**Kick-off: talking floor robot**

We need a ball-shaped, wheeled companion robot for children from seven. Our toy range has dolls and vehicles, but nothing that listens, answers and comes along. The theme is space exploration. It is a middle-priced toy: cost matters, but it must feel solid. Plan for 20,000 a year.

**What it does**
- It talks and listens, and has eyes that blink and change expression.
- It drives itself over hard floors and short carpet, and covers a metre in 12 s or less.
- When it stops to talk, it takes up a stance that a child can tell across a room from its travelling one.
- It stops at a table edge or stair head, driving forwards or backwards.
- Two finger controls sit beside the face. Each works below 1.5 N, and a 1.5 N push there must not lift a wheel.
- A child carries it in one hand, with at least 15 mm of room for the fingers.

**Limits**
- Size: 240 mm wide, 190 mm deep and 225 mm high at most. Mass: 750 g at most.
- Supply: 3.7 V nominal, rechargeable, 2.5 hours of play at an average of 3 W.
- Charging: within 8 hours from a USB-C lead at 5 V and 500 mA. The plug body is 12.35 × 6.5 mm.
- An adult can change the battery with a screwdriver. The fasteners stay with their cover.

**Abuse and standards**
- ISO 8124-1 and IEC 62115 apply. Allow for a 70 N pull or push on anything a child can grip, and a 0.45 N m twist on whatever turns.
- Children will force the wheels by hand. That must not break the drives.
- Indoor use, with dust, hair and carpet fluff.

**Our means**
We are a toy maker with our own tool room, moulding presses, pad printing, ultrasonic welding, paint line and assembly benches. Regular suppliers cover die casting, textiles, turned parts, electronics, springs, pressings, packaging and small motors.

**Design reasoning**

**1. What sets the loads**

At 750 g the robot weighs 7.4 N. The 70 N test load is nearly ten times that, so abuse sizes the structure and rolling sizes the motors. At 20,000 a year, moulds pay for nearly every piece. Parts that serve on both sides save tools.

**2. A stance that can be seen**

Two fixed driven wheels and a caster would be the cheapest drive, but such a robot looks the same parked and moving. A nodding head would show a change, but would cut the ball in two. I steer the two rear wheels instead. They trail straight behind to travel, and turn 96° outboard to stand. Their contacts then move from 148 to 164 mm apart. The price is two servos and their gears.

**3. Standing up to a finger**

- The controls are 75 mm above the floor. I place the steering axes so that the parked rear tyres stand about 25 mm behind the centre of mass. At an estimated 650 g, the front wheel lifts at 6.4 N × 25 / 75 = 2.1 N.
- Trailing wheels add about 9 mm to that base. With the centre of mass estimated at 77 mm, the robot balances at about 24°.
- At rated torque the wheels push with 2.5 N, so an obstacle met above about 87 mm can tip it (6.4 × 34 / 2.5). Blocked motors may push up to the tyres' grip, which lowers that to about 43 mm (34 / 0.8). A tilt sensor stops them at 8°. A tail skid would be surer, but I leave it off for looks. This stays open: if the robot still falls back when driven against obstacles, the skid must be added before release.

**4. One ring for handle and front wheel**

The ball's keel is 33.5 mm above the floor, so a 40 mm wheel can't stand under it. The front caster must stand ahead. A closed ring, leaning back 25°, passes both the place for a handle and the place for this caster. It leaves nearly 18 mm for fingers over the dome.

- The ring is two ABS channels with 2 mm walls, 11 × 24 mm together. For a 70 N pull at the crown, a free ring gives 0.318 × 70 × 95 = 2.1 N m, or about 6 MPa.
- The hubs see most when the crown is pulled square to the ring: 70 N × 103 mm puts 7.2 N m into the two. Each has a hollow square 11.6 mm key, at about 12 MPa in shear. The key enters a nylon trunnion held between the shells.
- A downward pull on the caster twists the bottom of the ring with 2.9 N m. Six screws, a tongue and four pins must keep the channels working together.

**5. Splitting the ball**

A seam round the equator would cross the face window. I part the ball into front and rear shells, so that window, buttons, speaker slots and sockets all face the mould's draw. ABS 2.2 mm thick suits both. The 156 mm width holds the battery, a 72 × 80 mm board and a 40 mm speaker.

**6. Eyes without a screen**

A flat screen as wide as the domed window would lie several millimetres behind its middle, and costs more than this face needs. I use 71 LEDs with moulded light pipes behind tinted polycarbonate: 52 for the eyes, 4 for stars and 15 for specks.

**7. A motor inside each rear wheel**

- A 298:1 gearmotor at 50 rpm drives a 40 mm wheel at 0.105 m/s. Rated torque gives 0.025 / 0.020 = 1.25 N per wheel, or 2.5 N together. Short carpet, at an assumed drag of 15% of weight, asks 1.1 N at 750 g.
- The nylon drum runs on an acetal sleeve round the motor and, by its own stub, in the fork. The gearbox carries torque but no weight.
- A toothed spring ring clicks over detents when the wheel is forced, at an estimated 0.09 N m. That is 3.6 times the motor's rated torque, so its supplier must confirm that the gearbox bears it, or the ring must be made softer.
- The fork halves are ABS, screwed at the tail and cemented along the seam. A fork is therefore replaced whole.

**8. Steering that gives way**

- Dragging a tyre sideways takes about 2.5 N × 0.8 × 8 mm = 0.016 N m. The drive is rated at 0.035 N m at the fork.
- The motor's lead climbs through the hollow steering stem, so the servo can't stand on that axis. It stands beside it, behind 20:24 gears.
- A spring presses the servo's gear onto three ridges. The gear should slip at 0.075 N m, below the servo's 0.1 N m stall. This is an estimate that depends on the grease.
- The fork turns 200° between stops, which is 240° of the servo's 270°. At a stop, a lug on the stem takes the 0.45 N m twist as about 74 N.
- A 70 N pull at the wheel bends the 10 mm acetal stem with 2.2 N m, or about 24 MPa.

**9. Legs as one beam**

Separate legs would need a strong joint at the highest bending moment. I mould both with the chassis, in PC-ABS, as one hollow beam. A 70 N pull on a wheel gives 2.8 N m at the shell screws. The two 2.1 mm side walls, 22 mm high, see about 9 MPa there.

**10. A caster that turns all round**

The fork swivels on an 8 × 16 × 4 mm ball bearing with 6 mm of trail. Its hood is parted at the top: the crown stays with the bracket while the fork turns beneath. A tubular rivet through the wheel ties the cheeks together. The bracket is hardened steel, 2 mm thick.

**11. Edges, energy and leads**

- Three infrared sensors watch spots on the floor outside the triangle of tyres. The front spot lies 112 mm ahead of the front tyre's contact, which is about 1 s of travel.
- A corner that cuts into a table top or landing can pass between the three spots, and a wheel then drops. Before release I must add sensors until each tyre has a spot ahead of it in its own track, forwards and backwards, steered as well as straight, and drive the robot in all these ways at straight edges and at inward and outward corners. The model still has only the three sensors.
- One protected 18650 cell holds 3.7 × 2.5 = 9.25 Wh, and 7.5 Wh must reach the loads. At 0.45 A, the bulk of the charge takes 5.6 h.
- Every lead but the cell's own ends in a plug on the main board, and each kind of lead has its own plug. The dome and rear-shell leads have service loops.

**Making**

- Shells, ring, forks, collars and covers: injection-moulded ABS. The shells need slides only for their side panel lines.
- Window, mask, light guide and dome: moulded PC.
- Stems, sleeves and clutches: moulded acetal. Drums and trunnions: nylon. Tyres: TPE, stretched over keyed drums.
- Caster bracket: stamped soft, then hardened. Its shoulder rivet is cold headed.
- Bought: motors, servos, sensors, speaker, cell, bearing, leads and screws.

**Assembly and service**

1. Build each motor, clutch and wheel, then close its fork round wheel and stem.
2. Push the stems up through the legs. Add servos, gears to their marks, covers and main board.
3. Fit face, buttons and trunnions to the front shell, then screw in the chassis.
4. Plug in the rear shell's leads while it stands 70 mm off, then close it with four screws.
5. Add inner collars with their foam washers, ring, outer collars, hub screws and caps, then the caster.
6. Fit the cell and its door. The door's two screws are captive.

**Check against the brief**

| Target | Verdict |
|---|---|
| 240 × 190 × 225 mm | Met: about 216 × 173 × 200 mm, with the caster swung forward |
| 750 g | Met by estimate: 650 g |
| 1 m in 12 s | Met on hard floors at rated speed: 9.5 s. Carpet is to be tested |
| Two readable stances | To be tested with children: wheels turn 96° |
| Controls below 1.5 N, no wheel lifted | Met by estimate: 1 N switches, lift at 2.1 N |
| 15 mm for fingers | Met: nearly 18 mm |
| 2.5 h at 3 W | To be tested: needs 81% of the cell's energy |
| Charge in 8 h at 500 mA | To be tested: 5.6 h at 450 mA, plus the final taper |
| USB-C plug body 12.35 × 6.5 mm | Not met for every plug: the opening is 13 × 7 mm, but its round ends stop a body whose corners have a radius under about 2 mm. They must be made squarer |
| Stops at edges | Not met: straight edges are covered, but a corner that cuts into a table top or landing can pass between spots |
| 70 N | To be tested, first at the hub seats and the ring's twist under the caster |
| 0.45 N m twist, forced wheels | To be tested: both slip torques, and the stem's seat in the fork |
| Battery change | Met: two captive screws |
| Talks, listens, changes its eyes | Met in hardware: speaker, two microphones, 52 eye LEDs. Speech is to be tested |
| Dust, hair and fluff | To be tested: wheels and stems have no seals |
| Standards | To be tested, drops included |
| Middle price | Not costed |

design.py (build123d, millimetres) builds the pieces and their assembly, and ends with product, the parts list, where each made piece names the folder of its shop programs. Its other words: bodies: what moves as one, the first standing still; joins: how the copies of a body hold; joints: a tree, each at 0 in the pose drawn; stops: copies that meet at the end of a range; couples: gears, screws, belts and cables; followers: pushed along until they touch; rolls: how it runs on the floor; cables: drawn only; order: each copy with the way it comes from, and how far; show: about six seconds of the product at work; along: threaded on before the wire is fixed; yearly: how many are made in a year; spec: the ratings, loads, sizes and flows of such a product; drives: what moves each axis. Part 1 of 3:

FILE: design.py
"""Cosmorin space scout: a talking toy robot on three ball wheels, inside an orbit ring."""

import math
from functools import cache

from build123d import *


# Body. Its own origin is its middle, and the face looks along -Y.
# The shells part at Y = 0, so that each leaves its mould straight
hub_z, body_y = 98, 10
half_width, crown, keel, wall = 78, 67, 64.5, 2.2
FRONT = (-1, 70, (2.4, 2.05, 2.45), 0.993)  # way, depth, fullness at side, crown and keel, share of the depth at which it ends flat
REAR = (1, 68, (2.7, 2.7, 2.7), 0.975)
skin_draft, lap = 0.035, 2
hub_y = -body_y
face_seam = [(0, 44), (24, 44), (36, 41.5), (45.5, 34.5), (52, 24.5), (56.5, 13), (59.3, 0), (60.3, -14), (58.3, -27), (52.5, -37.5), (44, -44.5), (33, -48.5), (0, -52)]
side_seam = (-6, -3, 31.5, 36)  # middle Y and Z, half length, half height
side_branch = [(-28.8, -7.9), (-33.1, -12.6), (-36.2, -14.7)]  # Y and Z of a line from the collar to that seam
shell_screws = [(-61, 28), (61, 28)]
shell_boss_y, gate_pad_z = -4, 13

# Face
window_corners = [(35.5, 31.5, 10), (41.3, 17, 30), (43.3, -1.5, 7), (27, -16.6, 8)]  # X, Z and radius, right half
lens_r, lens_y, lens_z, lens_t, lens_lap = 125, -66.4, -14, 1.5, 2.6
mask_t, guide_t, mask_rim_y = 1.5, 1.2, -42
mask_ears = [(s * x, z) for s in (-1, 1) for x, z in ((49.5, 16), (18, -25))]
eye_x, eye_z, pixel_pitch, pixel = 18, 4.5, (3.25, 2.75), (2.1, 1.65)
pixels = [(s * eye_x + i * pixel_pitch[0], eye_z + (j - 2.5) * pixel_pitch[1]) for s in (-1, 1) for j in range(6) for i in range(-2, 3) if abs(i) < 2 or 0 < j < 5]
stars, star_arm, speck_d = [(-29, 22.7, 4.4), (17.5, 22.7, 4.4), (-7, -9, 4.4), (25, -8.4, 2.8)], 1.15, 1.1  # X, Z and span of each cross
specks = [(-33.5, 18.6), (-27.5, 14), (-32.1, 11.9), (-35.6, 6.9), (-32.8, -2.8), (-29.5, -6), (-23.5, -9.3), (-19.8, 19.3), (-8.3, 21.7), (3, 22.8),
          (28.6, 23.3), (30.6, 14.3), (35.2, 11.3), (31.8, -0.1), (29, -5.7)]
face_board_corners, face_board_t, face_board_y, face_board_z = [(32, 26), (38, 17), (39, -1), (27.5, -12)], 1.2, -49, 4.5
face_posts, guide_post_x, pipe, pipe_gap = [(0, -3), (0, 12.5)], 28.5, (1.6, 1.15), 1.2  # a light pipe's rear end, and its height over the board
button_at, button_d, button_face = (45, -23.4), 20.5, (0.37, -0.9, -0.22)
button_rim, button_key = (2.4, 0.8), (2, 3.5)  # width and height of the rim round it
switch_free, switch_case, switch_preload = 5, 3.5, 0.4  # each button holds its switch so far in, which takes up the play
switch_height = switch_free - switch_preload
button_travel = round(switch_height - switch_case, 1)  # the switch closes at 0.9, and the button's ribs then land on its case
button_sleeve_y, button_board_y, button_board, button_board_turn, button_screw = -45, -37.6, (40, 12, 1.6), 53, 16.2
chin_corners, chin_back = [(21.5, -41, 4), (30.5, -50.6, 2), (25, -53.6, 2)], (-41, 75)  # and the Y and radius of its back
chin_bevel, chin_sunk = 2.2, 0.65
chin_step = {-41: [(16.4, -46.4, 2), (19, -48.8, 0.6)], -57: [(16.8, -46, 2.5), (27, -58, 1.2)]}  # the recess, at two depths

# Dome
bezel_r, bezel_z, bezel_tilt, bezel_top, bezel_floor, bezel_skirt = 48, 52.6, 3.5, 5.6, 3, 10
dome_r, dome_height, dome_flat = 42.7, 17, 0.4
dome_rings = {"edge": (44.3, -1), "low": (37.5, 4.6), "shoulder": (25, 11.7), "table": (16.5, 15)}  # radius and height of the facets' corners
bezel_notch = (34.6, -4.5)  # width and height of the two notches in its skirt, by which it rests on the rear shell
dome_screw_r, dome_board, dome_board_z, dome_board_screw = 30, (40, 1.2), 6, 9

# Ring and hubs. The ring's own origin is on the hub axis, with Z out of its front face.
ring_lean, ring_crown, ring_radial, ring_deep, ring_wall, ring_edge = 25, 102.6, 11, 24, 2, 3.6
ring_flare, ring_flare_reach = 7.5, 36  # each half is so much deeper at the hubs
ring_arcs = [(95, 52), (91, 53), (68.5, 47.5)]  # radius and angle of the middle line from the crown down; a fourth arc closes it
inner_collar_d, collar_x, boss_d, boss_x = 45, 81, 37, 82.3
outer_collar_d, outer_collar_x, cap_d, cap_x, cap_flat = 39, (94.5, 104.6), 29, 108.2, 0.5
key_side, key_x, trunnion_d, trunnion_x, trunnion_flange = 11.6, 72, 19.6, 63.5, (2.5, 19.4, 30)
trunnion_tip, boss_lead = 81.7, (1, 1.5)  # the tip carries the foam washer, and the boss's chamfer rides up on it
trunnion_lip, trunnion_play = 3, 0.35  # two lips of its channel reach so far behind the flange, and back it while the hub screw is driven
ring_screw_shares, ring_pin_shares, ring_screw_seat = (0.08, 0.4, 0.7), (0.24, 0.88), 3.3  # of each side's length, from the crown

# Wheels and forks. A fork's own origin is the middle of its wheel: X to its tail, Y along the axle.
wheel_r, wheel_half, tyre_half, drum_r, drum_bore, stub_d, stub_end = 20, 17, 12, 13.5, 11.7, 6, 18.4
tread_pitch, tread_grooves = 4.2, 5
tyre_bore, wheel_lip = 13.15, 14.1  # the tyre is stretched on, between a shoulder and a lip
tyre_gap = 1  # a fork keeps so far from the tyre as moulded, which grows on its drum and rises in its bearings
REAR_HOOD, FRONT_HOOD = (3.5, 5, 22.8, 22.8), (-3.4, 6.6, 22.2, 24.4)  # middle X and Z, half length, half height
hood_rows = [(0, 1, 1), (4, 0.98, 1), (8, 0.94, 0.92), (13, 0.85, 0.72), (17, 0.7, 0.52), (19.5, 0.51, 0.36), (21.2, 0.32, 0.16), (22.6, 0.21, 0)]  # Y, size, offset of the section
hood_wall, axle_cap_d = 2.2, 7
nose_lap = (106, 151)  # between these angles about the hood's middle, a rear fork's halves overlap
fork_arm = (0.45, 5.6, (-35, 52))  # the raised arm of a rear fork: its height, and the radius and the angles from which it spreads
cheek_chin = [(-12.6, 9.5, 13), (-12.6, -11, 11)]  # X, Z and radius of the fork's edge, seen along the axle
REAR_CHEEK = [(-30, 40, 1), (-30, 28, 1), *cheek_chin, (7.5, -11, 11), (14.5, 3, 12), (32, 7, 1), (32, 40, 1)]
FRONT_CHEEK = [(-34, 40, 1), (-34, 19, 1), *cheek_chin, (10, -11, 11), (10, 40, 1)]  # open behind, to swing under the caster bracket
rear_trail, neck_z, neck_d, rear_toe = 8, 27.7, 18, 6
fork_screws, fork_dimple = [(21.8, 10.2), (13.8, 19.9)], (3.2, 8.2)  # and the width and floor of a dimple opposite the lower one
front_y, front_trail, front_toe, top_disc_d, top_disc_x = -65, 6, 7, 12, -4.4
caster_z = 27  # the front hood is parted here: its crown stays with the bracket, so that the fork turns all round
bearing_d, bearing_bore, bearing_width, caster_spacer = 16, 8, 4, (10, 1.5)  # the swivel's ball bearing, of the narrow 688 kind
bearing_z = caster_z - caster_spacer[1] - bearing_width
bracket_t, bracket_bend, bracket_widths, bracket_level, bracket_knee = 2, 4, (10, 14), 18, 55
bracket_seat, bracket_end, bracket_screws = -74.2, -10.5, (6, -6)  # along the ring's Y, then its Z
caster_head, caster_tail_d, caster_upset = (10, 0.6), 4.2, (5.8, 0.65)
caster_pin, caster_screw, shelf_notch = (-20.2, 15.6), (6.2, 23.4), 4.2  # the bearing's shelf is open so far each side of the tyre's crown
rivet_tube, rivet_head, rivet_seat_y = (2.5, 0.3), (4, 0.4), 19.7  # diameter and wall, head and height of the tubular rivet through the front wheel
motor_face, sleeve_r, sleeve_end, sleeve_journal_r = 6.5, 9.2, -17.8, 11.4

# Rear legs: one hollow beam across the chassis, in the body's X and Y at floor height. The ring hides all but the tube round each stem
# The rear tyres stand 25 behind the centre of mass when parked, so that it takes twice a button's force to lift the front wheel
rear_x, leg_y = 74, 26.4
leg_front, leg_tip_r, leg_sweep, leg_knee_x, leg_rise, leg_draft = 5.2, 13, 56, 63.5, 41, 0.55
leg_back, floor_z, leg_rim_z, leg_top_z, leg_wall = leg_y + leg_tip_r, wheel_r + neck_z, 70, 81.5, 2.1
deck_z = floor_z + 2
cover_x, cover_wall, cover_screws = 45, 1.6, [(49.5, 9.3), (67.5, 9.3)]
front_mounts, rear_mounts, rear_mount_y = [(-42.5, 55), (42.5, 55)], [(-26, 58), (26, 58)], 46  # X and Z of the screws that tie each shell to the beam

# Steering, at floor height
gear_module, stem_teeth, servo_teeth, gear_z, gear_width, gear_backlash, gear_press = 0.8, 24, 20, 71.1, 3.8, 0.1, 0.09
steering_ratio, servo_x = stem_teeth / servo_teeth, rear_x - gear_module * (stem_teeth + servo_teeth) / 2
stem_d, stem_top_d, stem_flat, stem_step_z, stem_top_z, stem_disc_d, stem_play, stem_draft = 10, 8, 3.1, 65, 76.8, 17, 0.2, 0.6
stem_clip, clip_z = (6, 12, 0.7), gear_z + gear_width  # groove, outside and thickness of a DIN 6799 clip
steering_swing, lug_angle, lug_r, stop_z = 100, 40, 7.2, 52  # each way from straight ahead, to the stop
servo_size, servo_shaft_y, servo_ear, spline_d, spline_top = (20, 8.6, 18), 5, 4.5, 3.9, 5.45  # a 5 g micro servo; its ears lie under its shoulder, and its spline above
servo_z = deck_z + servo_size[2]
saver_r, saver_sleeve_d, saver_climb, saver_teeth = 6.4, 6.2, 0.8, (0, 110, 230)  # uneven, so that the gear drops in at one place only
saver_wire, saver_spring_d, saver_coils, saver_free, saver_fitted = 0.7, 8, 3, 8.6, 5.8  # 1.8 N/mm and 5 N: the greased gear slips at 0.075 N m, under the servo's 0.1

# Chassis, in the body's X and Y at floor height. Only its blue belly shows
belly, belly_z, belly_r, belly_seam_z = (92, 50), 17.5, 85, 33
cell_d, cell_length, cell_z, door_screw_y = 18.6, 69, 37.1, 17
door_boss_z, door_floor, door_waist, door_clip = 30, 1.8, (2.3, 6.3), (2.3, 6, 0.6)  # each screw is waisted, and a DIN 6799 clip keeps it in the door
battery_socket_at, saddle_x = (29, -14), 12
main_board, main_board_y, main_board_z = (72, 80, 1.6), 23.4, 85
board_posts = [(x, y) for x in (-19, 19) for y in (-12, 9)]
usb_x, power_switch_x = -10, 10
sockets = {"battery": (29, -34.5), "face": (-29, -35), "front sensor": (15, -26), "dome": (-15, -4), "speaker": (15, 1),  # on the main board, from its middle
           **{f"{name} {part}": (s * 31.5, y) for name, s in (("left", -1), ("right", 1)) for part, y in (("button", -27.4), ("servo", -18.5), ("wheel", -7.5), ("sensor", 2), ("microphone", 11))}}
face_socket, dome_socket, button_socket, socket_height = (-20, 9.2), (0, 10), (-7.6, 0), 4.3
speaker_d, speaker_z, speaker_y, speaker_screw_x = 40, 16.5, 54, 27
# The three edge sensors watch the floor at (9.5, -177) and (+-143, 121): all tyres lie inside that triangle, so that a spot passes any straight edge first
rear_sensor, rear_sensor_aim, front_sensor, front_sensor_dip = (46, -24), (0.72, 0.42, -0.55), (9.5, -61.3, -10.3), 35
sensor_size, sensor_optic, sensor_spread, mic_at, mic_d = (11, 8, 2.4), (4, 1.8, 0.6), 15, (37, 31), 7

# Screws for plastics: thread, pilot hole, clearance hole, boss, head, head height
SMALL, LARGE = (2.2, 1.75, 2.5, 4.6, 4.2, 1.83), (2.9, 2.3, 3.2, 5.6, 5.5, 2.41)

X, Y, Z = Vector(1, 0, 0), Vector(0, 1, 0), Vector(0, 0, 1)


def polar(r, degrees):
    return r * math.cos(math.radians(degrees)), r * math.sin(math.radians(degrees))


def slope(degrees):
    return math.tan(math.radians(degrees))


def block(xs, ys, zs):
    return Solid.make_box(*(abs(b - a) for a, b in (xs, ys, zs)), Plane((min(xs), min(ys), min(zs))))


def post(d, start, end, draft=0.7):
    """A boss or a core pin, d across at start, that widens toward end."""
    way = Vector(end) - Vector(start)
    plane = Plane(start, z_dir=way)
    return Solid.make_cone(d / 2, d / 2 + way.length * slope(draft), way.length, plane) if draft else Solid.make_cylinder(d / 2, way.length, plane)


def rib(xs, zs, y0, y1, draft=0.7):
    """A rib or a pocket along Y, xs by zs at y0, that widens toward y1."""
    def end(y, grow):
        (a, b), (c, d) = sorted(xs), sorted(zs)
        return Wire.make_polygon([(a - grow, y, c - grow), (b + grow, y, c - grow), (b + grow, y, d + grow), (a - grow, y, d + grow)])
    return Solid.make_loft([end(y0, 0), end(y1, abs(y1 - y0) * slope(draft))], ruled=True)


def upright(xs, ys, z0, z1, draft=0.7):
    """The same along Z."""
    return rib(xs, [-y for y in ys], z0, z1, draft).rotate(Axis.X, 90)


def around(middle, size):
    return middle - size / 2, middle + size / 2


def sector(r, angle, z0, z1):
    """A slice of a cylinder, so many degrees wide about X."""
    return Solid.make_cylinder(r, z1 - z0, Plane((0, 0, z0), x_dir=(*polar(1, -angle / 2), 0), z_dir=Z), angle)


def ball(r, centre):
    """A sphere with its poles and seam out of the way of what faces -Y."""
    return Solid.make_sphere(r, Plane(centre, x_dir=Y, z_dir=X), -90, 90)


def rounded(corners, grow=0, y=0):
    """A closed outline in X and Z through corners (X, Z, radius), with those corners rounded, grown all round."""
    points, n, edges, arcs = [Vector(x, y, z) for x, z, _ in corners], len(corners), [], []
    hand = math.copysign(1, sum(points[i - 1].cross(points[i]).Y for i in range(n)))
    for i, (here, (_, _, r)) in enumerate(zip(points, corners)):
        a, b = (points[i - 1] - here).normalized(), (points[(i + 1) % n] - here).normalized()
        half, inward = math.radians(a.get_angle(b)) / 2, (a + b).normalized()
        centre, size = here + inward * (r / math.sin(half)), r + grow * hand * math.copysign(1, b.cross(a).Y)
        ways = [(a * math.cos(half) - inward).normalized(), -inward, (b * math.cos(half) - inward).normalized()]
        arcs.append([centre + w * size for w in ways])
    for arc, following in zip(arcs, arcs[1:] + arcs[:1]):
        edges += [Edge.make_three_point_arc(*arc)] if arc[0] != arc[2] else []
        edges.append(Edge.make_line(arc[2], following[0]))
    return Wire(edges)


def both_sides(corners):
    return corners + [(-x, *rest) for x, *rest in corners[::-1] if x]


def plug(corners, grow, y0, y1, draft=1):
    """A rounded outline drawn along Y, grown by grow at y0, that widens toward y1."""
    return Solid.make_loft([rounded(corners, grow, y0), rounded(corners, grow + abs(y1 - y0) * slope(draft), y1)], ruled=True)


def girth(side, t, inset=0):
    """Half width, top and bottom of the body at the share t of a shell's depth."""
    return [(size - inset) * (1 - skin_draft * t - (1 - skin_draft) * max(t, 0) ** n) ** (1 / n) for size, n in zip((half_width, crown, keel), side[2])]


def oval(y, half, top, bottom, x=0):
    """An ellipse across Y that starts at its lowest point."""
    high, plane = (top + bottom) / 2, Plane((x, y, (top - bottom) / 2), x_dir=-Z, z_dir=Y)
    points = [plane.from_local_coords((high * math.cos(a), half * math.sin(a))) for a in (k * math.pi / 12 for k in range(24))]
    return Wire([Edge.make_spline(points, periodic=True, parameters=list(range(25)))])


@cache
def skin(side, inset=0):
    """One end of the body as a solid, inset all round; it runs on a little past the parting."""
    way, depth, _, last = side
    shares = [-0.07] + [last * math.sin(k * 0.12) / math.sin(12 * 0.12) for k in range(13)]
    return Solid.make_loft([oval(way * t * (depth - inset), *girth(side, t, inset)) for t in shares])


def skin_y(side, x, z, inset=0):
    """Where the skin lies over a point of the front view."""
    lo, hi = 0, side[3]
    for _ in range(30):
        half, top, bottom = girth(side, t := (lo + hi) / 2, inset)
        lo, hi = (t, hi) if math.hypot(x / half, (2 * z - top + bottom) / (top + bottom)) < 1 else (lo, t)
    return side[0] * lo * (side[1] - inset)


def skin_plane(side, x, z, inset=0):
    """The plane that touches the skin there, with its Z outward and its X level."""
    at = lambda u, v: Vector(u, skin_y(side, u, v, inset), v)
    normal = (at(x + 1, z) - at(x - 1, z)).cross(at(x, z + 1) - at(x, z - 1)).normalized() * -side[0]
    return Plane(at(x, z), x_dir=Z.cross(normal), z_dir=normal)


lens_centre = Vector(0, lens_y + lens_r, lens_z)
window, chin = both_sides(window_corners), both_sides(chin_corners)
mask_under, guide_under = lens_t + 0.1, lens_t + mask_t + 0.2


def lens_ball(under=0):
    return ball(lens_r - under, lens_centre)


def lens_depth(x, z, under=0):
    return lens_centre.Y - math.sqrt((lens_r - under) ** 2 - x * x - (z - lens_z) ** 2)


def funnel(base, rows):
    """A bevel along the outline base: rows of (grow, a function that gives Y over each point of the outline)."""
    spots = [(base.position_at(k / 64), base.tangent_at(k / 64).cross(Y)) for k in range(64)]
    out = math.copysign(1, sum((p - base.center()).dot(n) for p, n in spots))
    loops = [[p + n * grow * out for p, n in spots] for grow, _ in rows]
    return Solid.make_loft([Wire([Edge.make_spline([(p.X, depth(p.X, p.Z), p.Z) for p in loop], periodic=True, parameters=list(range(65)))]) for loop, (_, depth) in zip(loops, rows)], ruled=True)


@cache
def window_opening(grow=0):
    return funnel(rounded(window), [(grow, lambda x, z: -46), (grow, lambda x, z: lens_depth(x, z, -0.7)), (grow + 4.4, lambda x, z: skin_y(FRONT, x, z) - 1.3), (grow + 5, lambda x, z: -80)])


def chin_opening():
    bevel = funnel(rounded(chin), [(0, lambda x, z: -30), (0, lambda x, z: skin_y(FRONT, x, z, chin_sunk)), (chin_bevel, lambda x, z: skin_y(FRONT, x, z) - 0.35), (chin_bevel + 0.5, lambda x, z: -80)])
    return [bevel.split(Plane.XY.offset(chin_corners[1][1] + 0.6)), plug(chin, 0.15, -29, -70)]  # the bevel ends behind the ring


def button_oval(side, grow=0, y=0):
    """The outline of a cheek button, which is round on its slanted face."""
    lean = Vector(side * button_face[0], 0, button_face[2]).normalized()
    plane = Plane((side * button_at[0], y, button_at[1]), x_dir=lean.cross(Y), z_dir=Y)
    return Wire([Edge.make_ellipse(button_d / 2 + grow, button_d / 2 * -button_face[1] + grow, plane)])


def button_plug(side, grow, y0, y1, draft=0.7):
    return Solid.make_loft([button_oval(side, grow, y0), button_oval(side, grow + abs(y1 - y0) * slope(draft), y1)], ruled=True)


def button_surround(side):
    wide, high = button_rim
    top = lambda x, z: skin_y(FRONT, x, z) - high
    return funnel(button_oval(side), [(wide + 0.4, lambda x, z: -35), (wide + 0.4, lambda x, z: skin_y(FRONT, x, z) + 0.4), (wide / 2, top), (0, top), (0, lambda x, z: -70)])


def button_keyway(side, play=0.1, reach=2.4):
    """On the inboard side of the sleeve; the key in it lets the button twist 2 degrees at most."""
    x, (wide, long) = button_at[0] - button_d / 2, button_key
    return rib((side * (x - reach), side * (x + 2)), around(button_at[1], wide + 2 * play), button_sleeve_y - long - 2 * play, button_sleeve_y + 1)


def button_screws(side):
    dx, dz = polar(button_screw, button_board_turn)
    return [(side * (button_at[0] + k * dx), button_at[1] + k * dz) for k in (-1, 1)]


bezel_place = Pos(0, 0, bezel_z) * Rot(bezel_tilt, 0, 0)


def dome_opening():
    return post(2 * bezel_r + 0.5, (0, 0, -bezel_skirt - 1), (0, 0, 60), 0).moved(bezel_place)


def belly_opening():
    with BuildPart() as opening:
        with BuildSketch(Plane.XY.offset(deck_z - hub_z + 1.5)):
            SlotOverall(belly[0] + 0.5, belly[1] + 0.5)
        extrude(amount=-60)
    return opening.part


def leg_notches():
    """Where the legs leave the body. Behind the belly opening, a lip of the rear shell lies under them."""
    top = leg_top_z - hub_z + 0.2
    return [rib((-85, 85), (floor_z - hub_z - 0.1, top), leg_back + 0.2, -5, 1), rib((-84, 84), (-70, top - 5), 12, -5, 1)]


def leg_fillers():
    """Two tongues of the front shell that close the notches ahead of the legs."""
    def band(start, end):
        return Solid.make_loft([oval(y, *girth(FRONT, 0, inset)) for y, inset in (start, end)], ruled=True)
    end, top = leg_front - 0.25, leg_top_z - hub_z + 0.5
    rim = band((-1, 0.05), (end, 0.25)) - band((-2, wall - 0.05), (end + 1, wall - 0.15))
    return [rim & rib((s * (belly[0] / 2 + 0.6), s * 85), (-70, top), end + 1, -2) for s in (-1, 1)]


def bezel_ledges():
    """A ledge each side of the dome opening, hung from its edge, on which the bezel rests."""
    top, edge = bezel_notch[1] - 0.1, bezel_r + 0.4
    above = block(around(0, 2 * edge), (-10, 60), (top, 30)).moved(bezel_place)
    return [(rib((s * (bezel_r - 2.5), s * (edge + 1.5)), (bezel_z + top - 1.7, bezel_z + 3), 2.6, 45) - above) & skin(REAR, 1) for s in (-1, 1)]


def trunnion_notches():
    r = trunnion_d / 2 + 0.15
    slot = [(hub_y - r, -r, r - 0.05), (8, -r - 0.3, 1), (8, r + 0.3, 1), (hub_y - r, r, r - 0.05)]
    return [plug(slot, 0, -s * 65, -s * 85, 0).rotate(Axis.Z, 90) for s in (-1, 1)]


def bezel_ribs(way):
    """Three ribs at the dome opening: two are notched for the bezel's tongue, and the middle one enters its fork."""
    tongue_z = bezel_z + way * bezel_r * slope(bezel_tilt) - bezel_skirt + 0.9
    start = way * (bezel_r + 0.4) + bezel_skirt * slope(bezel_tilt)
    notch = rib((-12, 12), around(tongue_z + way * 0.1, 2.2), start + way * 3.6, start - way, 2)
    ribs = [rib(around(x, 1.3), (tongue_z - 5, tongue_z + 12), start, way * 72) for x in (-7, 0, 7)]
    return [ribs[0] - notch, ribs[1], ribs[2] - notch]


def skin_x(y, z):
    """Where the skin lies over a point of the side view."""
    side = FRONT if y < 0 else REAR
    half, top, bottom = girth(side, abs(y) / side[1])
    return half * math.sqrt(1 - ((2 * z - top + bottom) / (top + bottom)) ** 2)


def seam_grooves(side):
    """The oval panel line round each hub, and its branch. Its outer wall leans, to stand square to the skin."""
    y, z, long, high = side_seam
    turns = [polar(1, 10 * k) for k in range(36)]
    line = [skin_x(y + long * u, z + high * v) for u, v in turns]

    def loop(grow, xs):
        return Wire([Edge.make_spline([(x, y + (long + grow) * u, z + (high + grow) * v) for x, (u, v) in zip(xs, turns)], periodic=True, parameters=list(range(37)))])
    with BuildPart() as grooves:
        add(Solid.make_loft([loop(0, [50] * 36), loop(0, [x - 0.9 for x in line]), loop(1.2, [x + 0.3 for x in line]), loop(1.2, [half_width + 5] * 36)], ruled=True))
        with BuildSketch(Plane.YZ), Locations((y, z)):
            Ellipse(long - 0.3, high - 0.3)
        extrude(amount=half_width + 6, mode=Mode.SUBTRACT)
        if side == FRONT:
            with BuildSketch(Plane.YZ.offset(55)):
                with BuildLine():
                    ThreePointArc(*side_branch)
                trace(line_width=0.6)
            extrude(amount=half_width - 55)
        mirror(about=Plane.YZ)
        add(skin(side, 0.45), mode=Mode.SUBTRACT)
    return grooves.part


def lap_step(inset, y0, y1):
    half, top, bottom = girth(FRONT, 0, inset)
    return Solid.extrude(Face(oval(y0, half, top, bottom)), Y * (y1 - y0))


def mount_boss(x, z, y):
    """A long boss of the front shell that the legs' beam is screwed to, as far forward as y."""
    return post(LARGE[3] + 0.8, (x, leg_front + 0.05, z - hub_z), (x, y, z - hub_z), 0.55)


def make_front_shell():
    with BuildPart() as window_lip:
        add(plug(window, lens_lap + 1.5, -44, -75))
        add(lens_ball(lens_t + 0.8), mode=Mode.SUBTRACT)
    with BuildPart() as lens_seat:
        add(plug(window, lens_lap + 0.5, -44, -75, -1))
        add(lens_ball(), mode=Mode.INTERSECT)
    thick, _, high = trunnion_flange
    with BuildPart() as room:
        add(skin(FRONT, wall))
        add(window_lip.part, mode=Mode.SUBTRACT)
        add(bezel_ribs(-1), mode=Mode.SUBTRACT)
        add([post(LARGE[3], (x, shell_boss_y, z), (x, -50, z)) for x, z in shell_screws], mode=Mode.SUBTRACT)
        add([post(SMALL[3], (x, mask_rim_y - 1.6, z), (x, -72, z)) for x, z in mask_ears], mode=Mode.SUBTRACT)
        for x, z in front_mounts:
            web = rib((0, 14), around(0, 1.2), -0.2, -45, 0.5).rotate(Axis.Y, 90 - math.copysign(58, x))
            add([mount_boss(x, z, -45), web.moved(Pos(x, 0, z - hub_z))], mode=Mode.SUBTRACT)
        for s in (-1, 1):
            add([post(SMALL[3], (x, button_board_y, z), (x, -70, z)) for x, z in button_screws(s)], mode=Mode.SUBTRACT)
            add(button_plug(s, 1.6, button_sleeve_y, -70), mode=Mode.SUBTRACT)
            channel = rib((s * (trunnion_x - trunnion_play - 1.35), s * (trunnion_x + thick + 1.6)), around(0, high + 3.2), -0.2, -56)
            groove = rib((s * (trunnion_x - trunnion_play), s * (trunnion_x + thick + 0.25)), around(0, high + 0.5), 0, -57, -0.6)
            between_lips = rib((s * 55, s * (trunnion_x + thick / 2)), around(0, high - 2 * trunnion_lip), 0, -57, -0.6)
            add(channel - groove - between_lips, mode=Mode.SUBTRACT)
    with BuildPart() as face_groove:
        with BuildSketch(Plane.XZ.offset(20)):
            for grow, mode in ((1.005, Mode.ADD), (0.995, Mode.SUBTRACT)):
                add(Face(Wire([Edge.make_spline([(x * grow, z * grow) for x, z in both_sides(face_seam)], periodic=True)])), mode=mode)
        extrude(amount=55)
        add(skin(FRONT, 0.45), mode=Mode.SUBTRACT)
    with BuildPart() as shell:
        add(skin(FRONT))
        add([button_surround(s) for s in (-1, 1)])
        add([block((-90, 90), (0, 10), (-90, 90)) - lap_step(wall - 1, -1, lap), block((-90, 90), (0, 10), (-90, 15.3))], mode=Mode.SUBTRACT)
        add(rib((half_width - 3, half_width - 0.2), around(gate_pad_z, 4), -3, 0))  # the gate's pad, under the collar
        add(face_groove.part, mode=Mode.SUBTRACT)
        add(seam_grooves(FRONT), mode=Mode.SUBTRACT)
        add(room.part, mode=Mode.SUBTRACT)
        add(window_opening(), mode=Mode.SUBTRACT)
        add(lens_seat.part, mode=Mode.SUBTRACT)
        add([dome_opening(), belly_opening(), *chin_opening(), *trunnion_notches()], mode=Mode.SUBTRACT)
        add(leg_fillers() + [mount_boss(x, z, -1) for x, z in front_mounts])
        add([cut for s in (-1, 1) for cut in (button_plug(s, 0.2, button_sleeve_y + 2.5, -72), button_keyway(s))], mode=Mode.SUBTRACT)
        for x, z in front_mounts:
            mouth = Vector(x, leg_front + 0.1, z - hub_z)
            add([post(LARGE[2] + 0.7, mouth, mouth - Y * 15.5, -0.6), pilot(LARGE, mouth - Y * 15.5, -Y, 25)], mode=Mode.SUBTRACT)
        holes = [(LARGE, shell_boss_y, at) for at in shell_screws] + [(SMALL, mask_rim_y - 1.6, at) for at in mask_ears] + [(SMALL, button_board_y, at) for s in (-1, 1) for at in button_screws(s)]
        add([pilot(size, (x, y, z), -Y, y - skin_y(FRONT, x, z, wall + 1)) for size, y, (x, z) in holes], mode=Mode.SUBTRACT)
    return shell.part


def pilot(size, mouth, way, depth):
    """A cored hole for a screw to cut its thread in."""
    return post(size[1], Vector(mouth) - way * 0.01, Vector(mouth) + way * min(depth, 11 * size[1]), -0.6)


mic_y = round(skin_y(REAR, *mic_at, wall) - 4.5, 1)


def sensor_plane(side):
    """The face of a rear edge sensor, which looks outward, back and down; its X lies square to the body's Y."""
    aim = Vector(side * rear_sensor_aim[0], *rear_sensor_aim[1:]).normalized()
    return Plane(skin_plane(REAR, side * rear_sensor[0], rear_sensor[1]).offset(-wall - 2.4).origin, x_dir=Y.cross(aim), z_dir=aim)


def frustum(plane, *ends):
    """A solid between two rectangles (xs, ys, z) in a plane's coordinates."""
    return Solid.make_loft([Wire.make_polygon([plane.from_local_coords((x, y, z)) for x, y in ((x0, y0), (x1, y0), (x1, y1), (x0, y1))]) for (x0, x1), (y0, y1), z in ends], ruled=True)


def sensor_shadow(side, long, wide, z0, z1):
    """A rectangle that lies z0 before a rear sensor's face, drawn along the body's Y until it lies z1 before it."""
    plane, grow = sensor_plane(side), abs(z1 - z0) * slope(4)
    shift = (z1 - z0) * plane.y_dir.Y / plane.z_dir.Y
    return frustum(plane, (around(0, long), around(0, wide), z0), (around(0, long + 2 * grow), around(shift, wide + 2 * grow), z1))


def sensor_scoop(side, grow=0, start=-0.1):
    """The opening for a rear sensor's cone of sight. Behind, it runs out along Y, so that the mould draws."""
    plane, far = sensor_plane(side), 9
    long, fore, aft, spread = sensor_optic[0] + 0.6 + 2 * grow, sensor_optic[1] / 2 + 0.3 + grow, 4.9 + grow, far * slope(sensor_spread)
    return frustum(plane, (around(0, long), (-fore, aft), start), (around(0, long + 2 * spread), (-fore - spread, aft + far * plane.y_dir.Y / plane.z_dir.Y + 2), far))


def rear_openings():
    """Speaker slots, the USB-C and switch openings, and the holes of the microphones"""
    top = main_board_z + main_board[2] - hub_z
    slots = [(0, speaker_z + k * 4, 2 * math.sqrt(16.5 ** 2 - (k * 4) ** 2), 1.6) for k in range(-3, 4)]
    slots += [(usb_x, top + 1.6, 13, 7), (power_switch_x, top + 2.4, 8, 4.4)]  # a USB-C plug's body is 12.35 x 6.5
    slots += [(s * mic_at[0], mic_at[1], 2.6, 2.6) for s in (-1, 1)]
    return [plug([(x + i * w / 2, z + j * h / 2, h / 2 - 0.1) for i, j in ((1, 1), (1, -1), (-1, -1), (-1, 1))], 0, skin_y(REAR, x, z, wall) - (7 if h > 4 else 3), 72) for x, z, w, h in slots]


shell_wells = [(x, shell_boss_y, z) for x, z in shell_screws] + [(x, rear_mount_y, z - hub_z) for x, z in rear_mounts]


def screw_wells():
    return [post(LARGE[4] + 0.6, (x, y + 1.8, z), (x, 64, z)) for x, y, z in shell_wells]


def make_rear_shell():
    board_z = main_board_z - hub_z
    with BuildPart() as speaker_seat:
        add(post(speaker_d + 3.4, (0, speaker_y - 3, speaker_z), (0, 72, speaker_z)))
        add([post(speaker_d + 0.4, (0, speaker_y, speaker_z), (0, speaker_y - 4, speaker_z)), post(speaker_d - 2.6, (0, speaker_y - 1, speaker_z), (0, 73, speaker_z), -0.7)], mode=Mode.SUBTRACT)
    with BuildPart() as room:
        add(skin(REAR, wall))
        add(bezel_ribs(1), mode=Mode.SUBTRACT)
        add(speaker_seat.part, mode=Mode.SUBTRACT)
        for s in (-1, 1):
            add(post(SMALL[3], (s * speaker_screw_x, speaker_y - 8, speaker_z), (s * speaker_screw_x, 70, speaker_z)), mode=Mode.SUBTRACT)
            guide = rib(around(s * 25, 1.3), (board_z - 5, board_z + 6), 57, 70) - rib(around(s * 25, 4), (board_z - 0.1, board_z + main_board[2] + 0.1), 63.6, 56, 1)
            add(guide, mode=Mode.SUBTRACT)
            add([rib((s * trunnion_x, s * 80), around(z, 1.3), 0, 50) for z in (-13, 13)], mode=Mode.SUBTRACT)
            add(sensor_shadow(s, sensor_size[0] + 2.8, sensor_size[1], -1, 5).moved(Pos(sensor_plane(s).y_dir * -2)) - sensor_shadow(s, sensor_size[0] + 0.2, 30, 0, -2), mode=Mode.SUBTRACT)
            at = Vector(s * mic_at[0], mic_y, mic_at[1])
            add(post(mic_d + 2.6, at - Y * 3.5, at + Y * 18) - post(mic_d, at, at - Y * 4, 0) - post(mic_d - 2, at - Y, at + Y * 19, -0.7), mode=Mode.SUBTRACT)
    with BuildPart() as wells:
        add([post(LARGE[4] + 3.4, (x, y, z), (x, 64, z)) for x, y, z in shell_wells])
        add(skin(REAR, 1), mode=Mode.INTERSECT)
    with BuildPart() as shell:
        add(skin(REAR))
        add(seam_grooves(REAR), mode=Mode.SUBTRACT)
        add(room.part, mode=Mode.SUBTRACT)
        add([block((-90, 90), (-10, 0), (-90, 90)), lap_step(wall - 1.15, -1, lap + 0.2) - block(around(0, 2 * half_width - 5), (-2, 5), (-90, 15))], mode=Mode.SUBTRACT)
        add(wells.part)
        add(screw_wells(), mode=Mode.SUBTRACT)
        add([post(LARGE[2], (x, y - 1, z), (x, y + 3, z), 0) for x, y, z in shell_wells], mode=Mode.SUBTRACT)
        add([dome_opening(), belly_opening(), *leg_notches()], mode=Mode.SUBTRACT)
        add(bezel_ledges())
        add(rear_openings() + [sensor_scoop(s) for s in (-1, 1)], mode=Mode.SUBTRACT)
        add([pilot(SMALL, (s * speaker_screw_x, speaker_y - 8, speaker_z), Y, skin_y(REAR, speaker_screw_x, speaker_z, wall) - speaker_y + 8) for s in (-1, 1)], mode=Mode.SUBTRACT)
    return shell.part


def make_face_window():
    with BuildPart() as lens:
        add(plug(window, lens_lap - 0.2, -44, -70, -1))
        add(lens_ball(), mode=Mode.INTERSECT)
        add(lens_ball(lens_t), mode=Mode.SUBTRACT)
    return lens.part


def face_lights(grow):
    """The eyes' pixels, the stars and the specks, in the plane Y = -50."""
    with BuildSketch(Plane.XZ.offset(50)) as lights:
        with Locations(*pixels):
            Rectangle(pixel[0] + grow, pixel[1] + grow)
        for x, z, span in stars:
            with Locations((x, z)):
                Rectangle(span + grow, star_arm + grow)
                Rectangle(star_arm + grow, span + grow)
        with Locations(*specks):
            Circle((speck_d + grow) / 2)
    return lights.sketch


front_sensor_plane = Plane(front_sensor, x_dir=X, z_dir=(0, *polar(-1, front_sensor_dip)))


def make_face_mask():
    """The black tray behind the window, whose tint passes infrared. It carries the light guide, the face board and the front edge sensor."""
    with BuildPart() as room:
        add(plug(window, lens_lap - 1.5, mask_rim_y + 1, -70, -1))
        add(lens_ball(mask_under + mask_t), mode=Mode.INTERSECT)
        add([post(SMALL[3], (x, face_board_y, z), (x, -70, z)) for x, z in face_posts], mode=Mode.SUBTRACT)
        x, _, z = front_sensor
        seat = [rib(around(x + s * (sensor_size[0] / 2 - 0.3), 3), (z - 3.2, z + 3.6), -58, -70).split(front_sensor_plane.offset(-1.2), Keep.TOP) for s in (-1, 1)]
        add([*seat, rib(around(x, 0.92), (z - 4.6, z + 1), -58, -70).split(front_sensor_plane.offset(sensor_optic[2] + 0.05), Keep.TOP)], mode=Mode.SUBTRACT)
    with BuildPart() as mask:
        add(plug(window, lens_lap, mask_rim_y, -70, -1))
        add(lens_ball(mask_under), mode=Mode.INTERSECT)
        with BuildSketch(Plane.XZ.offset(-mask_rim_y)):
            for x, z in mask_ears:
                inward = (-math.copysign(4, x), 0) if z > 0 else (0, 4)
                with Locations((x + inward[0], z + inward[1])):
                    SlotCenterToCenter(8, 6.6, rotation=0 if z > 0 else 90)
            with Locations(*mask_ears):
                Circle(SMALL[2] / 2, mode=Mode.SUBTRACT)
        extrude(amount=1.6)
        add(room.part, mode=Mode.SUBTRACT)
        extrude(face_lights(0.16), amount=20, mode=Mode.SUBTRACT)
        x, _, z = front_sensor
        across = around(x, sensor_size[0] + 0.2)
        nest = [rib(across, (z - 3.6, z + 4.7), -64, -55).split(front_sensor_plane, Keep.BOTTOM), rib(across, (z + 1.9, z + 4.7), -65, -55)]
        apertures = [rib((x + s * 0.55, x + s * 3), (z - 4.4, z + 0.8), -65, -62.4) for s in (-1, 1)]
        add(nest + apertures, mode=Mode.SUBTRACT)  # for the emitter and the receiver; the baffle between them runs from the sensor to the window
        add([pilot(SMALL, (x, face_board_y, z), -Y, face_board_y - lens_depth(x, z, guide_under)) for x, z in face_posts], mode=Mode.SUBTRACT)
    return mask.part


def make_light_guide():
    """One light pipe for each LED, on a web that lies behind the mask."""
    with BuildPart() as front:
        extrude(face_lights(0), amount=20)
        add(lens_ball(mask_under), mode=Mode.INTERSECT)
        add(lens_ball(guide_under + 0.5), mode=Mode.SUBTRACT)
    with BuildPart() as back:
        start = face_board_y - pipe_gap
        add([rib(around(x, pipe[0]), around(z, pipe[1]), start, -65) for x, z in pixels])
        add([post(pipe[0], (x, start, z), (x, lens_depth(x, z, guide_under), z), 3 if span else 0.7) for x, z, *span in stars + specks])
        add([post(2, (s * guide_post_x, face_board_y, eye_z), (s * guide_post_x, -65, eye_z)) for s in (-1, 1)])
        add(lens_ball(guide_under + 0.5), mode=Mode.INTERSECT)
    with BuildPart() as guide:
        add(plug(both_sides([(32, 26.5, 4), (38.5, 16, 6), (39, -1, 4), (27, -12.8, 3)]), 0, -44, -70, -1))
        add(lens_ball(guide_under), mode=Mode.INTERSECT)
        add(lens_ball(guide_under + guide_t), mode=Mode.SUBTRACT)
        add([post(SMALL[3] + 0.5, (x, -50, z), (x, -70, z), 0) for x, z in face_posts], mode=Mode.SUBTRACT)
        add(block((-1, front_sensor[0] + 7.3), (-70, -50), (-20, front_sensor[2] + 5.4)), mode=Mode.SUBTRACT)
        add([front.part, back.part])
    return guide.part


def button_plane(side, under=0):
    x, z = button_at
    normal = Vector(side * button_face[0], *button_face[1:]).normalized()
    return Plane((side * x, skin_y(FRONT, x, z) - 1.7, z), x_dir=Z.cross(normal), z_dir=normal).offset(-under)


button_back = button_sleeve_y + 1.2


def make_button(side):
    face = button_plane(side)
    with BuildPart() as button:
        add(button_plug(side, 0, button_back, -75, -1.1))
        split(bisect_by=face, keep=Keep.BOTTOM)
        fillet(button.faces().sort_by(Axis(face.origin, face.z_dir))[-1].edges(), 0.9)
        add(button_plug(side, 1.3, button_sleeve_y, button_back, 0).split(Plane(face.origin, z_dir=(-side, 0, 1)).offset(-3)))  # its flange
        add(button_keyway(side, play=0, reach=0.4))
        with BuildSketch(face.offset(-0.35)):  # the cross hairs
            Circle(6.1)
            Circle(5.3, mode=Mode.SUBTRACT)
            Rectangle(button_d + 2, 0.8)
            Rectangle(0.8, button_d + 2)
            Circle(2.4)
            Circle(1.7, mode=Mode.SUBTRACT)
        extrude(amount=2, dir=-Y, mode=Mode.SUBTRACT)
        add(button_plug(side, -1.4, button_sleeve_y + 2, -75, -1.1).split(button_plane(side, 1.8), Keep.BOTTOM), mode=Mode.SUBTRACT)
        at = Vector(side * button_at[0], button_board_y - switch_height, button_at[1])
        stem = [post(2.6, at, at - Y * 24)]  # and its cross rib
        for long, y in ((6, at.Y), (button_d - 3.6, button_back)):
            stem += [rib(around(at.X, w), around(at.Z, h), y, -66) for w, h in ((1.05, long), (long - 0.2, 1.05))]
        add([piece.split(button_plane(side, 1), Keep.BOTTOM) for piece in stem])
    return button.part


def make_left_button():
    return make_button(-1)


def make_right_button():
    return make_button(1)


def chin_recess():
    with BuildPart() as recess:
        add(Solid.make_loft([rounded(both_sides(corners), 0, y) for y, corners in chin_step.items()], ruled=True))
        add(skin(FRONT, 2), mode=Mode.SUBTRACT)
    return recess.part


def behind_chin(grow=0):
    y, r = chin_back
    return post(2 * (r + grow), (0, y + r, -90), (0, y + r, 0), 0)


def make_chin():
    with BuildPart() as flange:
        add(plug(both_sides([(21.5, -38.6, 3), (25.5, -42.6, 2), (20, -48, 1)]), 0, -33, -66, -1))
        add(skin(FRONT, wall + 0.03), mode=Mode.INTERSECT)
    with BuildPart() as piece:
        add(plug(chin, 0, -33, -66, -0.7))
        add(skin(FRONT, chin_sunk), mode=Mode.INTERSECT)
        add(chin_recess(), mode=Mode.SUBTRACT)
        add(flange.part)
        add(skin(FRONT, 3.5), mode=Mode.SUBTRACT)
        add(behind_chin(), mode=Mode.SUBTRACT)
    return piece.part


dome_screws = [polar(dome_screw_r, a) for a in (90, 210, 330)]


def bezel_notches():
    return [upright((s * 40, s * 80), around(0, bezel_notch[0]), bezel_notch[1], -bezel_skirt - 1, 3) for s in (-1, 1)]


def make_bezel():
    with BuildPart() as bezel:
        with BuildSketch(Plane.XZ):
            Polygon((0, bezel_floor), (dome_r + 0.2, bezel_floor), (dome_r + 0.3, bezel_top), (44.7, bezel_top), (bezel_r - 0.2, 0.8), (bezel_r, -bezel_skirt),
                    (bezel_r - 1.7, -bezel_skirt), (bezel_r - 2.1, 0), (bezel_r - 3.2, bezel_floor - 1.8), (0, bezel_floor - 1.8), align=None)
        revolve(axis=Axis.Z)
        add(bezel_notches(), mode=Mode.SUBTRACT)
        with BuildSketch(Plane.XY.offset(-bezel_skirt)):  # two forked tongues that the shells trap
            Rectangle(18, 2 * bezel_r + 6.6)
            Circle(bezel_r - 1, mode=Mode.SUBTRACT)
            with Locations((0, bezel_r + 3.1), (0, -bezel_r - 3.1)):
                Rectangle(1.7, 6, mode=Mode.SUBTRACT)
        extrude(amount=1.8)
        for s in (-1, 1):
            at = Vector(s * dome_board_screw, 0, 0)
            add([post(SMALL[3], at + Z * dome_board_z, at + Z * 2), post(SMALL[3], at - Z * 1.5, at + Z * 2)])
            add(pilot(SMALL, at + Z * dome_board_z, -Z, 6.4), mode=Mode.SUBTRACT)
        with Locations(*dome_screws):
            Hole(SMALL[2] / 2)
        with Locations(dome_socket):
            Hole(4.8)  # for the light board's plug
    return bezel.part


def facets(lift):
    """The dome's cut: eight of each facet between its rings of corners."""
    def ring(name, turn):
        r, z = dome_rings[name]
        return [Vector(*polar(r, turn + 45 * k), z + lift) for k in range(8)]
    edge, middle, low, shoulder, table, apex = ring("edge", 22.5), ring("edge", 45), ring("low", 45), ring("shoulder", 45), ring("table", 22.5), Z * (dome_height + lift)
    faces, under = [], Z * (lift - 40)
    for k in range(-1, 7):
        faces += [(edge[k], middle[k], low[k]), (middle[k], edge[k + 1], low[k]), (edge[k], low[k], shoulder[k]), (low[k], edge[k + 1], shoulder[k]), (edge[k + 1], shoulder[k + 1], shoulder[k]),
                  (shoulder[k], shoulder[k + 1], table[k + 1]), (table[k], shoulder[k], table[k + 1]), (table[k], table[k + 1], apex)]
        drop = lambda p: Vector(p.X, p.Y, under.Z)
        faces += [(a, drop(a), drop(b), b) for a, b in ((edge[k], middle[k]), (middle[k], edge[k + 1]))]
    faces.append([Vector(p.X, p.Y, under.Z) for pair in zip(edge, middle) for p in pair][::-1])
    return Solid(Shell([Face(Wire.make_polygon(corners)) for corners in faces]))


def dome_room(thickness=2):
    return facets(bezel_top + 0.4 - thickness * 1.1) & post(2 * (dome_r - thickness * 0.8), (0, 0, 0), (0, 0, 30), -1)


def make_dome():
    with BuildPart() as room:
        add(dome_room())
        add([post(SMALL[3], (x, y, bezel_floor), (x, y, 25)) for x, y in dome_screws], mode=Mode.SUBTRACT)
    with BuildPart() as dome:
        add(facets(bezel_top + 0.4))
        add(post(2 * dome_r, (0, 0, bezel_floor), (0, 0, 30), -1), mode=Mode.INTERSECT)
        add(room.part, mode=Mode.SUBTRACT)
        add([post(1.9, (x, y, bezel_floor), (x, y, bezel_floor + 8), -0.3) for x, y in dome_screws], mode=Mode.SUBTRACT)
        add(upright(around(0, 20), (dome_r - dome_flat, dome_r + 1), bezel_floor, dome_height, 1), mode=Mode.SUBTRACT)  # a flat at the back sinks the gate
    return dome.part


def ring_line():
    """The right half of the ring's middle line: arcs that run into each other, from the crown down."""
    at, angle, arcs = Vector(0, ring_crown), 0, []
    for r, turn in [*ring_arcs, (None, 180 - sum(a for _, a in ring_arcs))]:
        r = r or at.X / math.sin(math.radians(angle))
        centre = at - Vector(*polar(r, 90 - angle))
        arcs.append(Edge.make_three_point_arc(*(centre + Vector(*polar(r, 90 - angle - turn * f)) for f in (0, 0.5, 1))))
        at, angle = arcs[-1] @ 1, angle + turn
    return arcs


def ring_height(y):
    return ring_deep / 2 + ring_flare * math.exp(-(y / ring_flare_reach) ** 2)


def ring_band(section):
    """The right half of the ring, lofted through section(height): corners as outward, Z and radius."""
    line = Wire(ring_line())
    stations = [(line @ (k / 24), line % (k / 24)) for k in range(25)]
    beyond = lambda at, along: (Vector(-at.X, at.Y), Vector(along.X, -along.Y))
    stations = [beyond(*stations[1]), *stations, beyond(*stations[-2])]
    band = Solid.make_loft([rounded(section(ring_height(at.Y))).moved(Location(Plane(at, x_dir=Z.cross(along), z_dir=Z))) for at, along in stations])
    return band.split(Plane.YZ)


def ring_side(outward):
    """The cylinder that the ring follows at its right hub, so far outward of the middle line."""
    arc = ring_line()[1]
    return post(2 * (arc.radius + outward), arc.arc_center - Z * 60, arc.arc_center + Z * 60, 0)


def key_hole(side_length, x0, x1, turn=45, draft=0):
    """The square key of a hub, along X."""
    return rib(around(0, side_length), around(0, side_length), x0, x1, draft).rotate(Axis.Y, turn).rotate(Axis.Z, -90)


def ring_keyway():
    return key_hole(key_side + 0.25, 78, 105, draft=0.5)

def ring_station(share):
    """A place on the right half of the middle line, with its X along the line."""
    line = Wire(ring_line())
    return Location(Plane(line @ share, x_dir=line % share, z_dir=Z))


ring_screws, ring_pins = ([ring_station(share).position for share in shares] for shares in (ring_screw_shares, ring_pin_shares))


def ring_wells(grow=0):
    return [post(SMALL[4] + 0.4 + grow, p - Z * (ring_screw_seat - grow / 2), p - Z * 25) for p in ring_screws]


def ring_boss(inset, way=1):
    """The round boss on the inner side of the right hub, with draft on its face and a lead-in round its edge."""
    face, r, (deep, wide) = boss_x + inset - 0.2, boss_d / 2 - inset, boss_lead
    with BuildPart() as boss:
        with BuildSketch(Plane.XY):
            Polygon((face - deep, 0), (face - deep, r - 2 * wide), (face + deep, r), (100, r), (100, 0), align=None)
        revolve(axis=Axis.X)
        add(upright((face, 91.5), around(0, boss_d + 4), 0, way * (boss_d / 2 + 1), -0.6), mode=Mode.INTERSECT)
    return boss.part


def make_ring_half(way):
    """way: 1 the front half, -1 the rear half. They meet in a tongue and a rebate, and are screwed together from behind."""
    a, inner, lean = ring_radial / 2, ring_radial / 2 - ring_wall, 0.25
    lip = [(a - 1.05, 0), (a - 1.05, -1.3), (inner, -1.3)] if way > 0 else [(a - 0.95, 0), (a - 0.95, 1.45), (inner, 1.45)]

    def channel(high):
        side = [(a - lean, high, ring_edge), (a, 0, 0), *((x, z, 0) for x, z in lip), (inner - lean, high - ring_wall, ring_edge - ring_wall)]
        return [(x, way * z, r) for x, z, r in both_sides(side)]
    notch, floor = bracket_widths[1] + 0.3, (0 if way > 0 else -1.5, way * (ring_deep / 2 - 1.6))
    with BuildPart() as half:
        add(ring_band(channel))
        add(ring_boss(0, way) & ring_side(0.9 - a))
        add([ring_boss(1.8, way), ring_keyway(), block((70, 110), around(0, 50), (0, -way * 3))], mode=Mode.SUBTRACT)
        add([post(4.4, p, p + Z * way * (ring_height(p.Y) - 1)) for p in ring_pins + ring_screws])
        if way > 0:
            add([post(2, p - Z * 2.5, p + Z, 0) for p in ring_pins])
            add(block(around(0, notch + 0.4), around(bracket_seat, 4), (-2, 0)), mode=Mode.SUBTRACT)
            add([pilot(SMALL, p, Z, ring_height(p.Y) - ring_wall) for p in ring_screws], mode=Mode.SUBTRACT)
        else:
            add([upright(around(0, 7), around(0, 7.5), -1.5, 1.3 - ring_height(p.Y)).moved(ring_station(share)) for p, share in zip(ring_screws, ring_screw_shares)])
            add([post(2.25, p + Z, p - Z * (ring_height(p.Y) - 3), -0.6) for p in ring_pins], mode=Mode.SUBTRACT)
            add(ring_wells() + [post(SMALL[2], p + Z, p - Z * 4, 0) for p in ring_screws], mode=Mode.SUBTRACT)
        mirror(about=Plane.YZ)
        seat = upright(around(0, notch + 3), (bracket_seat + 0.35, bracket_seat + 1.9), *floor)  # for the caster bracket
        add([seat, upright(around(0, LARGE[3]), (bracket_seat + 1, bracket_seat + 7.6), way * (bracket_screws[0] - LARGE[3] / 2), floor[1])])
        add([rib(around(0, notch), around(0, 2 * ring_deep), bracket_seat, bracket_seat - 8, 1), pilot(LARGE, (0, bracket_seat, way * bracket_screws[0]), Y, 8.1)], mode=Mode.SUBTRACT)
    return half.part


def make_front_ring_half():
    return make_ring_half(1)


def make_rear_ring_half():
    return make_ring_half(-1)


def flank(grow):
    """The body's side about the hub axis, alike above and below, so that one collar fits left and right."""
    def section(y):
        _, depth, fullness, _ = FRONT if y < 0 else REAR
        size = (1 - abs(y / depth) ** fullness[0]) ** (1 / fullness[0])
        return oval(y - hub_y, half_width * size + grow, (crown + 3.5) * size, (crown + 3.5) * size)
    return Solid.make_loft([section(y) for y in range(-54, 35, 8)])


def make_inner_collar():
    r, bore = inner_collar_d / 2, trunnion_d / 2 - 0.1
    with BuildPart() as collar:
        with BuildSketch(Plane.XY) as profile:
            Polygon((collar_x, bore), (collar_x, r - 0.3), (62, r), (62, r - 1.5), (collar_x - 1.5, r - 1.9), (collar_x - 1.5, 11.2), (78.4, 11.2), (78.4, bore + 0.3), (78.8, bore), align=None)
            fillet(profile.vertices().group_by(Axis.X)[-1].sort_by(Axis.Y)[-1], 1.4)
        revolve(axis=Axis.X)
        add(flank(0.05), mode=Mode.SUBTRACT)
    return collar.part


def make_hub_washer():
    """Self-adhesive foam, 2 thick. It sticks to the inner collar, grips the trunnion's tip, and is squeezed to 1.3 by the ring."""
    with BuildPart() as washer:
        with BuildSketch():
            Circle(boss_d / 2 + 0.5)
            Circle(trunnion_d / 2 - 0.5, mode=Mode.SUBTRACT)
        extrude(amount=2)
    return washer.part


cap_seat_x = outer_collar_x[1] - 1.4


def make_outer_collar():
    """With the square key that passes through the ring into the trunnion."""
    r, (x0, x1) = outer_collar_d / 2, outer_collar_x
    with BuildPart() as collar:
        with BuildSketch(Plane.XY) as profile:
            Polygon((cap_seat_x, 0), (cap_seat_x, cap_d / 2 + 0.1), (x1, cap_d / 2 + 0.15), (x1, r - 2.9), (x1 - 3.6, r - 0.2), (x0, r), (x0, r - 1.6), (x1 - 4.4, r - 1.8),
                    (cap_seat_x - 1.7, r - 3), (cap_seat_x - 1.7, 11.7), (x0, 11.55), (x0, 10.25), (cap_seat_x - 1.7, 10.1), (cap_seat_x - 1.7, 0), align=None)
            fillet(profile.vertices().filter_by(lambda v: v.Y > r - 0.3 and v.X > x0 + 1), 3)
        revolve(axis=Axis.X)
        add(ring_side(ring_radial / 2 + 0.01), mode=Mode.SUBTRACT)
        add(key_hole(key_side, key_x, cap_seat_x - 1, draft=0.5))
        chamfer(collar.faces().sort_by(Axis.X)[0].edges(), 0.6)
        add([post(7.5, (key_x + 2, 0, 0), (x1, 0, 0)), post(LARGE[2], (key_x - 1, 0, 0), (key_x + 3, 0, 0), 0)], mode=Mode.SUBTRACT)
    return collar.part


def make_hub_cap():
    r, high = cap_d / 2, cap_x - cap_seat_x
    with BuildPart() as cap:
        with BuildSketch(Plane.XZ) as profile:
            Polygon((0, high), (r - 2.6, high - 0.25), (r - 0.1, high - 2.3), (r, 0), (r - 1.6, 0), (r - 1.7, high - 3), (r - 3.2, high - 1.85), (0, high - 1.6), align=None)
            fillet(profile.vertices().filter_by(lambda v: v.X > r - 2.7 and v.Y > high - 2.4), 1.5)
        revolve(axis=Axis.Z)
        add(upright((-r, r), (-r - 1, cap_flat - r), 0, high), mode=Mode.SUBTRACT)  # a flat underneath sinks the gate, and lets a blade prise the cap off
    return cap.part


def make_trunnion():
    """Its star socket takes the key at the ring's lean on either side of the body."""
    thick, long, high = trunnion_flange
    with BuildPart() as trunnion:
        with BuildSketch(Plane.YZ.offset(trunnion_x)):
            RectangleRounded(long, high, 2)
        extrude(amount=thick)
        add(post(trunnion_d - 0.25, (trunnion_x + 1, 0, 0), (trunnion_tip, 0, 0), -0.5))
        chamfer(trunnion.faces().sort_by(Axis.X)[-1].edges(), 0.3)
        add([key_hole(key_side + 0.1, key_x, trunnion_tip + 1, 45 + s * ring_lean, 0.5) for s in (-1, 1)], mode=Mode.SUBTRACT)
        add(post(15.6, (key_x - 1.8, 0, 0), (trunnion_x - 1, 0, 0), 1) - post(LARGE[3], (trunnion_x - 2, 0, 0), (key_x, 0, 0)), mode=Mode.SUBTRACT)
        add(pilot(LARGE, (key_x, 0, 0), -X, 10), mode=Mode.SUBTRACT)
    return trunnion.part


@cache
def hood(form, way, inset=0):
    """Half of a fork's hood as a solid, on the side way of the wheel; it runs on a little past the parting."""
    x, z, long, high = form
    rows, sections = [(-1.5, 1.001, 1), *hood_rows], []
    for k, (y, size, shift) in enumerate(rows):
        a, b = rows[max(k - 1, 0)], rows[min(k + 1, len(rows) - 1)]
        lean = math.atan2((a[1] - b[1]) * high, b[0] - a[0])
        back, less = inset * math.sin(lean) * (1.45 if k == len(rows) - 1 else 1), inset * math.cos(lean)
        if k != len(rows) - 2 or not inset:
            sections.append(oval(way * (y - back), long * size - less, high * size - less + z * shift, high * size - less - z * shift, x * shift))
    return Solid.make_loft(sections)


cheek_y = hood_rows[-1][0]


def cheek(corners, way, grow=0):
    return plug(corners, grow + 0.6, -way * 2, way * (cheek_y + 1), -3)


def cap_seat(way):
    return [post(axle_cap_d + 0.15, (0, way * (cheek_y - 0.7), 0), (0, way * (cheek_y + 1), 0)), post(2.7, (0, way * 18, 0), (0, way * cheek_y, 0), 0)]


def stub_boss(way):
    return post(stub_d + 3, (0, way * 15, 0), (0, way * cheek_y, 0))


def stub_seat(way):
    return [post(stub_d + 0.25, (0, way * (stub_end + 0.25), 0), (0, way * 14, 0)), post(stub_d + 0.2, (0, way * 15.5, 0), (0, way * 14.9, 0), 40)]


def head_wells(screws, grow=0):
    return [post(SMALL[4] + 0.3 + grow, (x, -2 + grow / 2, z), (x, -20, z)) for x, z in screws]


def arm_dimple(grow=0):
    (x, z), (d, floor) = fork_screws[0], fork_dimple
    return post(d + grow, (x, floor - grow / 2, z), (x, 20, z), 1)


def stem_key(play=0):
    """A hexagon with one corner cut off, so that the stem enters its fork one way only."""
    with BuildSketch() as key:
        RegularPolygon(stem_d / 2 + play, 6, major_radius=False)
        with Locations((stem_d / 2 + play, 0)):
            Rectangle(3, stem_d, align=(Align.MIN, Align.CENTER), mode=Mode.SUBTRACT)
    return key.sketch


def stem_notch():
    with BuildPart() as notch:
        with BuildSketch(Plane.XY.offset(neck_z - 3)), Locations((rear_trail, 0)):
            add(stem_key(0.02))
        extrude(amount=6)
    return notch.part


def fork_arm_pad(way):
    high, r, angles = fork_arm
    with BuildPart() as arm:
        with BuildSketch(Plane.XZ):
            Polygon((0, 0), *(polar(45, angle) for angle in angles), align=None)
            Circle(r, mode=Mode.SUBTRACT)
        extrude(amount=cheek_y + 2, both=True)
        add(hood(REAR_HOOD, way, -high), mode=Mode.INTERSECT)
    return arm.part


def tyre_room():
    with BuildPart() as room:
        with BuildSketch(Plane.XY):
            Ellipse(wheel_r + tyre_gap, wheel_half + tyre_gap)
            Rectangle(2 * wheel_r, 2 * (tyre_half + tyre_gap), align=(Align.MIN, Align.CENTER), mode=Mode.INTERSECT)
        revolve(axis=Axis.Y)
    return room.part


def nose_tongue(play=0, spare=0):
    """The inner half of the wall, carried on across the seam, with a lead-in. Its rebate has play for the cement, and room to spare behind and at the ends."""
    (x, z, r, _), (start, end), taper = REAR_HOOD, nose_lap, lap * slope(1)
    outer, inner, tip = r - hood_wall / 2 + play, r - hood_wall + 0.1 - spare, -lap - spare / 2
    with BuildPart() as tongue:
        with BuildSketch(Plane.XY):
            Polygon((inner, 0.5), (outer, 0.5), (outer - taper, tip + 0.3), (outer - taper - 0.3, tip), (inner + taper, tip), align=None)
        revolve(axis=Axis.Y, revolution_arc=end - start + 2 * spare)
    return tongue.part.moved(Pos(x, 0, z) * Rot(0, -end - spare, 0))
